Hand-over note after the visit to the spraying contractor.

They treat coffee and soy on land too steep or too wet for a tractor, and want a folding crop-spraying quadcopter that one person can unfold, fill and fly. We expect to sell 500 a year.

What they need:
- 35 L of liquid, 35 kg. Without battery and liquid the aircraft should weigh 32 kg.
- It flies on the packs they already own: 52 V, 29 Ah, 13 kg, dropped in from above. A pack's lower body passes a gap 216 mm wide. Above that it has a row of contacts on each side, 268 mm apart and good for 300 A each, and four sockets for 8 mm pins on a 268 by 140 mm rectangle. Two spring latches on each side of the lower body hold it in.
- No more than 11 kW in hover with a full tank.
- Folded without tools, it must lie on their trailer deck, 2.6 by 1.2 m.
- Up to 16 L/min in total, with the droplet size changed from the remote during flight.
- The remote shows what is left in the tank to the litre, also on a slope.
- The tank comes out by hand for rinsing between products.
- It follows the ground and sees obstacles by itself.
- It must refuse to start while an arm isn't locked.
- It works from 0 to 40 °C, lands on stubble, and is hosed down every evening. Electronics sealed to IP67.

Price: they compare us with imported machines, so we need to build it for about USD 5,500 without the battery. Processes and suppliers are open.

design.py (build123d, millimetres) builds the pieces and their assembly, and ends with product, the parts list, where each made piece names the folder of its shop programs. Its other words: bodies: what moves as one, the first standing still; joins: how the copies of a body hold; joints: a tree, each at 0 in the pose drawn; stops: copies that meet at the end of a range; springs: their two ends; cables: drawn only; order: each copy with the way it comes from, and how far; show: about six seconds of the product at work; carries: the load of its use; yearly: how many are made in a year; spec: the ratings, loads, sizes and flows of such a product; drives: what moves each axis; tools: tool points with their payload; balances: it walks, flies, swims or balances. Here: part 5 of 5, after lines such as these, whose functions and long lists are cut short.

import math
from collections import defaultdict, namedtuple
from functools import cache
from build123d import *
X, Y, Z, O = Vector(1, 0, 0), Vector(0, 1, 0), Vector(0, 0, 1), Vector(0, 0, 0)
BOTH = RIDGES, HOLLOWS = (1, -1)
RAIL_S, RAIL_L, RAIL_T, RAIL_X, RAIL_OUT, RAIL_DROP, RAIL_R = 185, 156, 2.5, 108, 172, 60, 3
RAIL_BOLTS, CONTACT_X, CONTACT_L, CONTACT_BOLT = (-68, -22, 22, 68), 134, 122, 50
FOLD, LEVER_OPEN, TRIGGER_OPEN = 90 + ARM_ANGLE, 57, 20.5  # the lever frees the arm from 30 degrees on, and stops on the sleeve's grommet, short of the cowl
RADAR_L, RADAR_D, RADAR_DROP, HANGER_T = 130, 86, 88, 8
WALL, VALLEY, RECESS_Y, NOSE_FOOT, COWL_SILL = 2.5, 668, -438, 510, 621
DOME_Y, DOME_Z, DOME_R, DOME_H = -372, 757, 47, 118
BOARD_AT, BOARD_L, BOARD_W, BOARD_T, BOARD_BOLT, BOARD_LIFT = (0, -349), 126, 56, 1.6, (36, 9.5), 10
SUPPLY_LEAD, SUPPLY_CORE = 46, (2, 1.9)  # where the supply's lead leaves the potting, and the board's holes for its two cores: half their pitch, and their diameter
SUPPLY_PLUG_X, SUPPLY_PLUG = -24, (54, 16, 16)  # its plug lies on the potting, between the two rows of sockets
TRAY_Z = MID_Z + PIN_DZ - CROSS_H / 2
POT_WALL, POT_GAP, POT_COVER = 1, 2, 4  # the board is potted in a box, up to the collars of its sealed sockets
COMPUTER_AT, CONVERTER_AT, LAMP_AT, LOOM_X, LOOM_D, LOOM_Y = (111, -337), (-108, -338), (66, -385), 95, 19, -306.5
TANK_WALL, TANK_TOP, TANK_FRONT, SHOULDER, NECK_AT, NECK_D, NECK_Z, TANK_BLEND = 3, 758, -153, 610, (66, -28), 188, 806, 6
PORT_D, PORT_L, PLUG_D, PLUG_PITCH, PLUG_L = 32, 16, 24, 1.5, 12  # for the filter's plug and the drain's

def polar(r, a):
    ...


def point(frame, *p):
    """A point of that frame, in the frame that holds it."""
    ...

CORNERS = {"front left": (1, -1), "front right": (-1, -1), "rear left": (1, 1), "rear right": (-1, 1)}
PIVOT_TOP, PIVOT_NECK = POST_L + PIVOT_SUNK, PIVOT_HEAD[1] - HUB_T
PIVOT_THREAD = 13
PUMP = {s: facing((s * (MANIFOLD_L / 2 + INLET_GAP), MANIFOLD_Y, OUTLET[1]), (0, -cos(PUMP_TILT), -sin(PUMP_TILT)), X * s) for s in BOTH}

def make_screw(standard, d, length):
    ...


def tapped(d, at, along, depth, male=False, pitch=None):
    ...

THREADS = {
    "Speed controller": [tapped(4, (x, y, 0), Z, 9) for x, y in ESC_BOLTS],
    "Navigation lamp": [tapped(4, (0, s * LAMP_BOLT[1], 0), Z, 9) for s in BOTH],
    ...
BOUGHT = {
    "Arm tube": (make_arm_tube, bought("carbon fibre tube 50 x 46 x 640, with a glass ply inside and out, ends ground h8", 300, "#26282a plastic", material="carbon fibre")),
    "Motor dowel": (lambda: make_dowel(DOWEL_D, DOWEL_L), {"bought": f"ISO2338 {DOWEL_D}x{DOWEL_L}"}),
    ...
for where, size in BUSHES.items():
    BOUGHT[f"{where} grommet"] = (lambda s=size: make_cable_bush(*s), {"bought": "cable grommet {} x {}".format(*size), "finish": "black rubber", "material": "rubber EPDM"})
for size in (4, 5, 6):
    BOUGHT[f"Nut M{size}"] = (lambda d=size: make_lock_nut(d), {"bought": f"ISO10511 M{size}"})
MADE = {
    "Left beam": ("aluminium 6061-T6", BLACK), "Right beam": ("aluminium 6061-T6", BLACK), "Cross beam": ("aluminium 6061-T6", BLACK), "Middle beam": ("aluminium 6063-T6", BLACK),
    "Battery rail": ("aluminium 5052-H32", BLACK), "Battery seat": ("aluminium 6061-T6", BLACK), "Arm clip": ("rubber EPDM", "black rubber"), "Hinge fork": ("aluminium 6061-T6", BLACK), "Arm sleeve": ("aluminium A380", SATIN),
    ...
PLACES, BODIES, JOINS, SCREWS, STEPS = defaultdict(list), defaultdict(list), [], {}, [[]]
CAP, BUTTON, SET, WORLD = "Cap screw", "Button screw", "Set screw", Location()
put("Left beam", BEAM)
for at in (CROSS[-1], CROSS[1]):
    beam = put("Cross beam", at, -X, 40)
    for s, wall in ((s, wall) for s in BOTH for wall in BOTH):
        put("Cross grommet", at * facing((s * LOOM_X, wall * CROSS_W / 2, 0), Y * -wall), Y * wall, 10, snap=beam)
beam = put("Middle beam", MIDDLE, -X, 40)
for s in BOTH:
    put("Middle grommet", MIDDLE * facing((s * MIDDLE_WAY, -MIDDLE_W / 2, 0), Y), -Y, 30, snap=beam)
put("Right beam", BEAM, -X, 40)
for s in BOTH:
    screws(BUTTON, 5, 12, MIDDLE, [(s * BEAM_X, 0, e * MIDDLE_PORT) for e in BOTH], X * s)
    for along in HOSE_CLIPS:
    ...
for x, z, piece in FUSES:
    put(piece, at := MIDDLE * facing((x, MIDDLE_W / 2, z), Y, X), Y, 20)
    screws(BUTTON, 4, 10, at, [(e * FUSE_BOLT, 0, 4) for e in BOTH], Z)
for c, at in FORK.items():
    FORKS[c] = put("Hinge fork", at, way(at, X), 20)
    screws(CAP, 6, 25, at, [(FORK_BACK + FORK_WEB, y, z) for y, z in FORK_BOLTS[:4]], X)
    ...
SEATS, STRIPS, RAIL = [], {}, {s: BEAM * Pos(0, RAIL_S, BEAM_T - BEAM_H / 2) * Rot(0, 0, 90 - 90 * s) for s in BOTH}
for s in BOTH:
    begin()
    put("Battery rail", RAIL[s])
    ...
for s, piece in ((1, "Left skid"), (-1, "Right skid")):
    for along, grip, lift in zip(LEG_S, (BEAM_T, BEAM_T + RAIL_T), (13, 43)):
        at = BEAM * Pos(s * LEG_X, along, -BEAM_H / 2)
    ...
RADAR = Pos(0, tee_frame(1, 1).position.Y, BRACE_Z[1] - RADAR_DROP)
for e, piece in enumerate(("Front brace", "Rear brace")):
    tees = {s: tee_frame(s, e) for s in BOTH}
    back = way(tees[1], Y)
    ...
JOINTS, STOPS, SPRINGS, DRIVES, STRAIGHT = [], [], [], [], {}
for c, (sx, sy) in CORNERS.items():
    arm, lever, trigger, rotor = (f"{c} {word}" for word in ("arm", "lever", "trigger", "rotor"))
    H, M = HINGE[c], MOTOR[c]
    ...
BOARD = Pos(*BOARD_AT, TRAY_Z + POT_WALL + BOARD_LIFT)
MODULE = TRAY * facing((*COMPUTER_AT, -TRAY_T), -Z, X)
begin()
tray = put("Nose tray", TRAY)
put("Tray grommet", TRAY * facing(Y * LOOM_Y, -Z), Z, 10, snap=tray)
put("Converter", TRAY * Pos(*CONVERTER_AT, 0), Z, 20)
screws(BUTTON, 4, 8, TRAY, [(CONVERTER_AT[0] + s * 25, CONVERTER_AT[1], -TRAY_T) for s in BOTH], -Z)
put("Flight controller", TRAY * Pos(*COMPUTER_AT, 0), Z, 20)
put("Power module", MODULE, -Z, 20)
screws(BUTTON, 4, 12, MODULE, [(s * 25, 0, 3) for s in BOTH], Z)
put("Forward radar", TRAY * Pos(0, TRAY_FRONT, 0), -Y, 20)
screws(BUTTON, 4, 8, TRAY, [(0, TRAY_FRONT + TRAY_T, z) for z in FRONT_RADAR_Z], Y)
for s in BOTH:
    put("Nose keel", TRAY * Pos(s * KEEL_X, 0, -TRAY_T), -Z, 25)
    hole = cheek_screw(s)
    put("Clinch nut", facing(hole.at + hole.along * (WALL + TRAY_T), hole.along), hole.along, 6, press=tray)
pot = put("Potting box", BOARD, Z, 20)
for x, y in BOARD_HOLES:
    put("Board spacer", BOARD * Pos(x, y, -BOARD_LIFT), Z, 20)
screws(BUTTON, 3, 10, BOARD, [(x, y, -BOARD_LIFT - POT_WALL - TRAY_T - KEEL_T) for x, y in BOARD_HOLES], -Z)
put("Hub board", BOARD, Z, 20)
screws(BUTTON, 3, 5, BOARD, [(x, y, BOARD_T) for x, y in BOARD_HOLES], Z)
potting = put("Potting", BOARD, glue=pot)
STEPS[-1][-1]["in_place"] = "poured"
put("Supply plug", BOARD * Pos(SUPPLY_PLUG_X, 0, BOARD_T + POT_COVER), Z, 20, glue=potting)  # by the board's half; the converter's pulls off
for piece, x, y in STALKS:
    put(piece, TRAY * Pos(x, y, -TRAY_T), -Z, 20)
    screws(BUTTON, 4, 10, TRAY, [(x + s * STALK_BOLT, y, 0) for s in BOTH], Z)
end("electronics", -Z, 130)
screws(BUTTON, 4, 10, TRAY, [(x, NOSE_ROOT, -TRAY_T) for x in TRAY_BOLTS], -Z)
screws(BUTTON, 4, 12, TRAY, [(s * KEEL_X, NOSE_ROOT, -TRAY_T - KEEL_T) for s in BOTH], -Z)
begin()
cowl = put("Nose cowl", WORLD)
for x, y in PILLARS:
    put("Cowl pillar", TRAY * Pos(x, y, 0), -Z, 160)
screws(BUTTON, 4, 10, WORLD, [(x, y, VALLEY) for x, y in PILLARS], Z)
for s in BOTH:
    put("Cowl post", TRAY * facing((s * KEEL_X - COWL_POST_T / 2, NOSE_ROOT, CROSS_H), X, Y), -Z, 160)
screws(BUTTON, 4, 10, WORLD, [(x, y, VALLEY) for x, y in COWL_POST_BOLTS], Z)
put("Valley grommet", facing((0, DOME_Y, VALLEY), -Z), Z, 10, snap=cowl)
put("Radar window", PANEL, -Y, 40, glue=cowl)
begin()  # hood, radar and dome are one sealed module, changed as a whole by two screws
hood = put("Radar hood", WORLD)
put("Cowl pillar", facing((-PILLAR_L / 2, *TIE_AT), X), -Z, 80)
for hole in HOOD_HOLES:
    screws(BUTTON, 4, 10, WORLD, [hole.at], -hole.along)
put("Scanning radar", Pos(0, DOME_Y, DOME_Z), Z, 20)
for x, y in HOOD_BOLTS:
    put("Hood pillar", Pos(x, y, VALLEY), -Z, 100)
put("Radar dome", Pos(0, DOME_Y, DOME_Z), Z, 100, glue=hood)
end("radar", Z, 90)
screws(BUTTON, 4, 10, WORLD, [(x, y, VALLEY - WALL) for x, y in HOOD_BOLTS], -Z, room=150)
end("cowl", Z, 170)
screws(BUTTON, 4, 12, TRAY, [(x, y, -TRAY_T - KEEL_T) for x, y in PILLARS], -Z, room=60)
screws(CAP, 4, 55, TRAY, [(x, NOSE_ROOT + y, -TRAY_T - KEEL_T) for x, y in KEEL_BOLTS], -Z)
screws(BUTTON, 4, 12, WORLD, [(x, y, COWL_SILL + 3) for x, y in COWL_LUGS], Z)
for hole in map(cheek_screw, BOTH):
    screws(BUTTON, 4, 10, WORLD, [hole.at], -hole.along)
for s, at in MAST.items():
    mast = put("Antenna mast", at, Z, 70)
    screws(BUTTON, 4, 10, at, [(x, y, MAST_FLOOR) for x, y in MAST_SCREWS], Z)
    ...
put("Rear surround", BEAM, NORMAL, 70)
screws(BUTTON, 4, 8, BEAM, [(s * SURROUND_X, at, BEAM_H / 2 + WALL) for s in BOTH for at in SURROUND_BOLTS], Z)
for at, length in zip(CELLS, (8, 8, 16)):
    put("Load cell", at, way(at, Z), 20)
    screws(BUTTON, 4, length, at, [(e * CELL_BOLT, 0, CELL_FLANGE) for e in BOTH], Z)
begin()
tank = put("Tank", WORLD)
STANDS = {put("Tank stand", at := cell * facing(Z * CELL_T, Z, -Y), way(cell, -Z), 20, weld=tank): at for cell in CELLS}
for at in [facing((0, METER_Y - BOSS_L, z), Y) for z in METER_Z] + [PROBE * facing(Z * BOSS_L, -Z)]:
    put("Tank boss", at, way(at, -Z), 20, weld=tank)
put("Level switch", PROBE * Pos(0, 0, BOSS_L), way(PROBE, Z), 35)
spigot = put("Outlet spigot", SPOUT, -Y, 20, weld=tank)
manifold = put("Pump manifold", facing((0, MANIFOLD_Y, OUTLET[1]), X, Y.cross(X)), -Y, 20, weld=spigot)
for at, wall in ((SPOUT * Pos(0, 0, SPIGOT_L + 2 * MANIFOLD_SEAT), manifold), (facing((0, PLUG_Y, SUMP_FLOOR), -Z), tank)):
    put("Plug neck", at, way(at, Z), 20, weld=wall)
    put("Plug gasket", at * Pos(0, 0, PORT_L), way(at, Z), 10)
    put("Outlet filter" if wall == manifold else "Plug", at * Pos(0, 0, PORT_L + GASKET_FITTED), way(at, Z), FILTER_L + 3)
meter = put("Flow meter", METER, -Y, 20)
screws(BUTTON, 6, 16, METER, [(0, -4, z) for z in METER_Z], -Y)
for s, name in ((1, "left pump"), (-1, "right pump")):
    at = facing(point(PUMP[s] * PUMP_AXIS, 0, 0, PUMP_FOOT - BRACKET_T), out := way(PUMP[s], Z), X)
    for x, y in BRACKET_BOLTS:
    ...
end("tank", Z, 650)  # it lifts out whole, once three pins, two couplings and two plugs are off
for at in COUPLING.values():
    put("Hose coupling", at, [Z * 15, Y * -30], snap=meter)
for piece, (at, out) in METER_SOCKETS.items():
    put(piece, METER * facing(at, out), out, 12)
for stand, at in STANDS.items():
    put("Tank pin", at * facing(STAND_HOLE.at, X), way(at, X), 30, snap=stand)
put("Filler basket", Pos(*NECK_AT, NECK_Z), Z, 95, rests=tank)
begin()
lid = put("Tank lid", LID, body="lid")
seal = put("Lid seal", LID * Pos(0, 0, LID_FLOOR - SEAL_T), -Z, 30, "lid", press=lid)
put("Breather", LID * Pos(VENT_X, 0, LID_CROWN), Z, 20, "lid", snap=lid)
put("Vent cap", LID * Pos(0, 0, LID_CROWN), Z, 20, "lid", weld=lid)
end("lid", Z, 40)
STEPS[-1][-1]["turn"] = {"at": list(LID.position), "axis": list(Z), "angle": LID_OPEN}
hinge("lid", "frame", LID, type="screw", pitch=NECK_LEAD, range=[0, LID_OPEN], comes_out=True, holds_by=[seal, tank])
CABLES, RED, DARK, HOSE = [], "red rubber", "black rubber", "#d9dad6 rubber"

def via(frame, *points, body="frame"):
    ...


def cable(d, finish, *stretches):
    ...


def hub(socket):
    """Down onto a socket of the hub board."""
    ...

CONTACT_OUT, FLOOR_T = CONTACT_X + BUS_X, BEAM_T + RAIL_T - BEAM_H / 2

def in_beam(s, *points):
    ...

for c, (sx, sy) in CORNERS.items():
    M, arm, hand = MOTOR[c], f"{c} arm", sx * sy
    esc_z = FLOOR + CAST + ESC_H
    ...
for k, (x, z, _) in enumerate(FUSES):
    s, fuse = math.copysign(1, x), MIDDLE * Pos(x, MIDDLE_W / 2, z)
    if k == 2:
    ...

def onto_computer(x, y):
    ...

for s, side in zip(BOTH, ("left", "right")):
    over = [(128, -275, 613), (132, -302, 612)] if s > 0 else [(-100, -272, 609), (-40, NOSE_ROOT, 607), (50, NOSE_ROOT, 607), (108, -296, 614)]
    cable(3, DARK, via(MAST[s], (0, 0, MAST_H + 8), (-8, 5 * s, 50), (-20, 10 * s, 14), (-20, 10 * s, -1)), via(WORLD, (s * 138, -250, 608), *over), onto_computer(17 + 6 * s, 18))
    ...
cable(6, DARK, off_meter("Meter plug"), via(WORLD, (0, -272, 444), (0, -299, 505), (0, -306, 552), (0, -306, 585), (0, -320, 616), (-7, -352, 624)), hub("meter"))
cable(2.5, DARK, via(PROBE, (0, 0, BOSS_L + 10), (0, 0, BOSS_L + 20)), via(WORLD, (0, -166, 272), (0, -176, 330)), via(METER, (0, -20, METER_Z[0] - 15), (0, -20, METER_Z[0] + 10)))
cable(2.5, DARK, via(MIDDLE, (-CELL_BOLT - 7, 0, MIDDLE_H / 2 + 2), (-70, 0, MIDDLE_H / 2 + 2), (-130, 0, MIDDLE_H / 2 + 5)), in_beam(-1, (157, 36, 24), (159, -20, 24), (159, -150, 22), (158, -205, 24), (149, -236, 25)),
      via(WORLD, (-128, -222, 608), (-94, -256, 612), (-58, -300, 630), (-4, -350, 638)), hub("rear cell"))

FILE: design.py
cable(4, DARK, via(RADAR, (-40, 0, RADAR_D / 2 - 2), (-50, -14, 70)), via(WORLD, (-100, RADAR.position.Y - 14, 238), (-180, 335, 245), (-150, 255, 385), (-128, 278, 450)),
      in_beam(-1, (120, 274, -28), (119, 260, FLOOR_T + 10), (CONTACT_X - 11, RAIL_S + CONTACT_L / 2, FLOOR_T + 10)))
cable(3, DARK, via(MODULE, (8, 13, 9), (22, 28, 10), (44, 25, 4), (51, 13, -8), (36, 8, -15)))
SUPPLY_HALF, SUPPLY_Z = SUPPLY_PLUG[0] / 2, BOARD_T + POT_COVER + SUPPLY_PLUG[2] / 2
cable(5, DARK, via(WORLD, *((CONVERTER_AT[0], CONVERTER_AT[1] - 15, TRAY_Z + high) for high in (24, 28))),
      via(BOARD, (-103.6, -4, 26.6), (-93, -3.5, 31), (-73, -2, 22.5), (SUPPLY_PLUG_X - SUPPLY_HALF - 7, 0, SUPPLY_Z + 0.4), (SUPPLY_PLUG_X - SUPPLY_HALF, 0, SUPPLY_Z)))
cable(5, DARK, via(BOARD, (SUPPLY_PLUG_X + SUPPLY_HALF, 0, SUPPLY_Z), (SUPPLY_PLUG_X + SUPPLY_HALF + 5, 0, SUPPLY_Z + 0.4), (17, 0, 18.5), (31, 0, 26), (41.6, 0, 21.6), (SUPPLY_LEAD, 0, 11), (SUPPLY_LEAD, 0, BOARD_T + POT_COVER)))
cable(4, DARK, onto_computer(-20, 4)[::-1], via(WORLD, (66, -350, 628)), hub("controller"))
cable(5, DARK, onto_computer(-29, 4)[::-1], via(WORLD, (68, -351, 619)), hub("flight"))
SPARE_R, SPARE_Y = 22, -350
spare = [(-polar(SPARE_R, a)[1], SPARE_Y - polar(SPARE_R, a)[0], 654.5 - a / 130) for a in range(60, 721, 60)]
cable(4, DARK, via(WORLD, (0, DOME_Y, DOME_Z), (0, DOME_Y, 700), (0, DOME_Y, VALLEY), *spare, (-24, -372, 641)), hub("scanning radar"))
cable(3, DARK, via(WORLD, (-30, -421, TRAY_Z + 60), (-42, -420, 622), (-52, -404, 626), (-46, -382, 628), (-30, -373, 620)), hub("forward radar"))
cable(3, DARK, via(WORLD, (0, -376, TRAY_Z - 30), (0, -340, 530), (0, -313, 543), (0, -312, 574), (20, -303, 607), (72, -308, 620)), onto_computer(-14, 18))


# ---------------------------------------------------------------- the product
def folder(piece):
    return piece.lower().replace(" ", "_")


@cache
def shape(piece):
    if piece in SCREWS:
        return make_screw(*SCREWS[piece])
    return BOUGHT[piece][0]() if piece in BOUGHT else globals()["make_" + folder(piece)]()


def copies(piece):
    return [at * shape(piece) for at in PLACES[piece]]


if __name__ == "__main__":
    assembly = Compound(children=[
        *copies("Left beam"),  # Left beam
        *copies("Cross beam"),  # Cross beam
        *copies("Cross grommet"),  # Cross grommet
        *copies("Middle beam"),  # Middle beam
        *copies("Middle grommet"),  # Middle grommet
        *copies("Right beam"),  # Right beam
        *copies("Button screw M5x12"),  # Button screw M5x12
        *copies("Hose clip"),  # Hose clip
        *copies("Button screw M4x6"),  # Button screw M4x6
        *copies("Hose union"),  # Hose union
        *copies("Loom plug"),  # Loom plug
        *copies("Fuse holder"),  # Fuse holder
        *copies("Button screw M4x10"),  # Button screw M4x10
        *copies("Controller fuse holder"),  # Controller fuse holder
        *copies("Hinge fork"),  # Hinge fork
        *copies("Cap screw M6x25"),  # Cap screw M6x25
        *copies("Nut M6"),  # Nut M6
        *copies("Hinge grommet"),  # Hinge grommet
        *copies("Lock sensor"),  # Lock sensor
        *copies("Cable guide"),  # Cable guide
        *copies("Arm clip"),  # Arm clip
        *copies("Clip spacer"),  # Clip spacer
        *copies("Cap screw M4x16"),  # Cap screw M4x16
        *copies("Whip"),  # Whip
        *copies("Battery rail"),  # Battery rail
        *copies("Contact strip"),  # Contact strip
        *copies("Contact blades"),  # Contact blades
        *copies("Battery seat"),  # Battery seat
        *copies("Cap screw M5x16"),  # Cap screw M5x16
        *copies("Nut M5"),  # Nut M5
        *copies("Leg socket"),  # Leg socket
        *copies("Cap screw M5x60"),  # Cap screw M5x60
        *copies("Left skid"),  # Left skid
        *copies("Cap screw M5x40"),  # Cap screw M5x40
        *copies("Foot half"),  # Foot half
        *copies("Cap screw M4x20"),  # Cap screw M4x20
        *copies("Nut M4"),  # Nut M4
        *copies("Right skid"),  # Right skid
        *copies("Tee half A"),  # Tee half A
        *copies("Tee half B"),  # Tee half B
        *copies("Front brace"),  # Front brace
        *copies("Button screw M4x40"),  # Button screw M4x40
        *copies("Button screw M4x35"),  # Button screw M4x35
        *copies("Rear brace"),  # Rear brace
        *copies("Radar hanger"),  # Radar hanger
        *copies("Terrain radar"),  # Terrain radar
        *copies("Button screw M4x16"),  # Button screw M4x16
        *copies("Arm sleeve"),  # Arm sleeve
        *copies("Sleeve grommet"),  # Sleeve grommet
        *copies("Hinge bush"),  # Hinge bush
        *copies("Arm tube"),  # Arm tube
        *copies("Blind rivet"),  # Blind rivet
        *copies("Tube liner"),  # Tube liner
        *copies("Lock lever"),  # Lock lever
        *copies("Lock magnet"),  # Lock magnet
        *copies("Set screw M5x8"),  # Set screw M5x8
        *copies("Trigger spring"),  # Trigger spring
        *copies("Lock trigger"),  # Lock trigger
        *copies("Trigger screw"),  # Trigger screw
        *copies("Lever pin"),  # Lever pin
        *copies("Hinge pin"),  # Hinge pin
        *copies("Button screw M8x12"),  # Button screw M8x12
        *copies("Lock pin"),  # Lock pin
        *copies("Arm plug"),  # Arm plug
        *copies("Stator carrier"),  # Stator carrier
        *copies("Top bearing outer"),  # Top bearing outer
        *copies("Top bearing inner"),  # Top bearing inner
        *copies("Bearing spacer"),  # Bearing spacer
        *copies("Thrust bearing outer"),  # Thrust bearing outer
        *copies("Thrust bearing inner"),  # Thrust bearing inner
        *copies("Stator key"),  # Stator key
        *copies("Stator"),  # Stator
        *copies("Motor housing"),  # Motor housing
        *copies("Cap screw M5x12"),  # Cap screw M5x12
        *copies("Deck grommet"),  # Deck grommet
        *copies("Navigation lamp"),  # Navigation lamp
        *copies("Rotor bell"),  # Rotor bell
        *copies("Rotor shaft"),  # Rotor shaft
        *copies("Magnet ring"),  # Magnet ring
        *copies("Ring pin"),  # Ring pin
        *copies("Shaft washer"),  # Shaft washer
        *copies("Cap screw M6x16"),  # Cap screw M6x16
        *copies("Motor cover"),  # Motor cover
        *copies("Speed controller"),  # Speed controller
        *copies("Splitter"),  # Splitter
        *copies("Grommet"),  # Grommet
        *copies("Motor dowel"),  # Motor dowel
        *copies("Pod gasket"),  # Pod gasket
        *copies("Phase plug"),  # Phase plug
        *copies("Motor bumper"),  # Motor bumper
        *copies("Blade hub"),  # Blade hub
        *copies("Pivot sleeve"),  # Pivot sleeve
        *copies("Blade stop"),  # Blade stop
        *copies("Blade washer"),  # Blade washer
        *copies("Blade spar CW"),  # Blade spar CW
        *copies("Blade CW"),  # Blade CW
        *copies("Blade bush"),  # Blade bush
        *copies("Blade spring"),  # Blade spring
        *copies("Blade strap"),  # Blade strap
        *copies("Blade spar CCW"),  # Blade spar CCW
        *copies("Blade CCW"),  # Blade CCW
        *copies("Drain grommet"),  # Drain grommet
        *copies("Atomizer stem"),  # Atomizer stem
        *copies("Atomizer motor"),  # Atomizer motor
        *copies("Atomizer spindle"),  # Atomizer spindle
        *copies("Cap screw M3x25"),  # Cap screw M3x25
        *copies("Hose nipple"),  # Hose nipple
        *copies("Atomizer head"),  # Atomizer head
        *copies("Head grommet"),  # Head grommet
        *copies("Cap screw M3x10"),  # Cap screw M3x10
        *copies("Atomizer fuse holder"),  # Atomizer fuse holder
        *copies("Valve nut"),  # Valve nut
        *copies("Valve"),  # Valve
        *copies("Atomizer disc"),  # Atomizer disc
        *copies("Nose tray"),  # Nose tray
        *copies("Tray grommet"),  # Tray grommet
        *copies("Converter"),  # Converter
        *copies("Button screw M4x8"),  # Button screw M4x8
        *copies("Flight controller"),  # Flight controller
        *copies("Power module"),  # Power module
        *copies("Button screw M4x12"),  # Button screw M4x12
        *copies("Forward radar"),  # Forward radar
        *copies("Nose keel"),  # Nose keel
        *copies("Clinch nut"),  # Clinch nut
        *copies("Potting box"),  # Potting box
        *copies("Board spacer"),  # Board spacer
        *copies("Button screw M3x10"),  # Button screw M3x10
        *copies("Hub board"),  # Hub board
        *copies("Button screw M3x5"),  # Button screw M3x5
        *copies("Potting"),  # Potting
        *copies("Supply plug"),  # Supply plug
        *copies("Spotlight"),  # Spotlight
        *copies("Camera"),  # Camera
        *copies("Nose cowl"),  # Nose cowl
        *copies("Cowl pillar"),  # Cowl pillar
        *copies("Cowl post"),  # Cowl post
        *copies("Valley grommet"),  # Valley grommet
        *copies("Radar window"),  # Radar window
        *copies("Radar hood"),  # Radar hood
        *copies("Scanning radar"),  # Scanning radar
        *copies("Hood pillar"),  # Hood pillar
        *copies("Radar dome"),  # Radar dome
        *copies("Cap screw M4x55"),  # Cap screw M4x55
        *copies("Antenna mast"),  # Antenna mast
        *copies("Antenna cap"),  # Antenna cap
        *copies("Antenna element"),  # Antenna element
        *copies("Push rivet"),  # Push rivet
        *copies("Rear surround"),  # Rear surround
        *copies("Load cell"),  # Load cell
        *copies("Tank"),  # Tank
        *copies("Tank stand"),  # Tank stand
        *copies("Tank boss"),  # Tank boss
        *copies("Level switch"),  # Level switch
        *copies("Outlet spigot"),  # Outlet spigot
        *copies("Pump manifold"),  # Pump manifold
        *copies("Plug neck"),  # Plug neck
        *copies("Plug gasket"),  # Plug gasket
        *copies("Outlet filter"),  # Outlet filter
        *copies("Plug"),  # Plug
        *copies("Flow meter"),  # Flow meter
        *copies("Button screw M6x16"),  # Button screw M6x16
        *copies("Pump bracket"),  # Pump bracket
        *copies("Pump"),  # Pump
        *copies("Impeller"),  # Impeller
        *copies("Pump gasket"),  # Pump gasket
        *copies("Hose coupling"),  # Hose coupling
        *copies("Pump plug"),  # Pump plug
        *copies("Meter plug"),  # Meter plug
        *copies("Tank pin"),  # Tank pin
        *copies("Filler basket"),  # Filler basket
        *copies("Tank lid"),  # Tank lid
        *copies("Lid seal"),  # Lid seal
        *copies("Breather"),  # Breather
        *copies("Vent cap"),  # Vent cap
    ])

PIECES = {name: {"folder": folder(name), "material": material, "finish": finish} for name, (material, finish) in MADE.items()}
PIECES |= {name: entry | ({"threads": THREADS[name]} if name in THREADS else {}) for name, (_, entry) in BOUGHT.items()}
PIECES |= {name: {"bought": f"{standard} M{d}x{length}"} for name, (standard, d, length) in SCREWS.items()}
PIECES["Plug neck"]["threads"] = [tapped(PLUG_D, O, Z, PORT_L, False, PLUG_PITCH)]
PIECES["Pivot sleeve"]["threads"] = [tapped(8, Z * PIVOT_TOP, -Z, PIVOT_THREAD)]

SWING = [("trigger", TRIGGER_OPEN, 0.3), ("lever", LEVER_OPEN, 0.4), ("arm", -25, 0.7), ("arm", 0, 0.7), ("lever", 0, 0.4), ("trigger", 0, 0.2)]
SPIN = {f"{c} rotor": 1080 * sx * sy for c, (sx, sy) in CORNERS.items()}
SPRAY = {name: 2160 for name in ("rear left disc", "rear right disc", "left pump", "right pump")}
product = {
    "name": "Folding crop-spraying quadcopter, 35 L",
    "yearly": 500,
    "pieces": PIECES,
    "bodies": dict(BODIES),
    "joins": JOINS,
    "joints": sorted(JOINTS, key=lambda j: ("arm", "lever", "rotor", "trigger").index(word) if (word := j["name"].split()[-1]) in ("arm", "lever", "rotor", "trigger") else 4),
    "stops": STOPS,
    "springs": SPRINGS,
    "drives": DRIVES,
    "tools": [{"on": "Tank-1", "at": [0, -45, 540], "payload_kg": 35}],
    "balances": True,
    "cables": CABLES,
    "order": STEPS[0],
    "carries": [{"on": ["Tank-1"], "newtons": 370}, {"on": SEATS, "newtons": 130}],
    "show": [
        *({"move": {f"{c} {word}": angle for c in CORNERS}, "seconds": seconds} for word, angle, seconds in SWING),
        {"move": STRAIGHT, "seconds": 1.3},
        {"move": SPIN | SPRAY, "seconds": 3.5, "steady": True},
    ],
    # The flows end at the pumps' inlets; from there hoses lead through meter and valves to the discs, at about 1 bar
    "spec": {"grams": 32000, "volts": 52, "watts": 11000,
             "flows": [{"of": "water", "bar": 0.06, "in": [*NECK_AT, NECK_Z - 10], "out": list(point(PUMP[s], 5, 0, 0)), "bore": 12} for s in BOTH]},
}
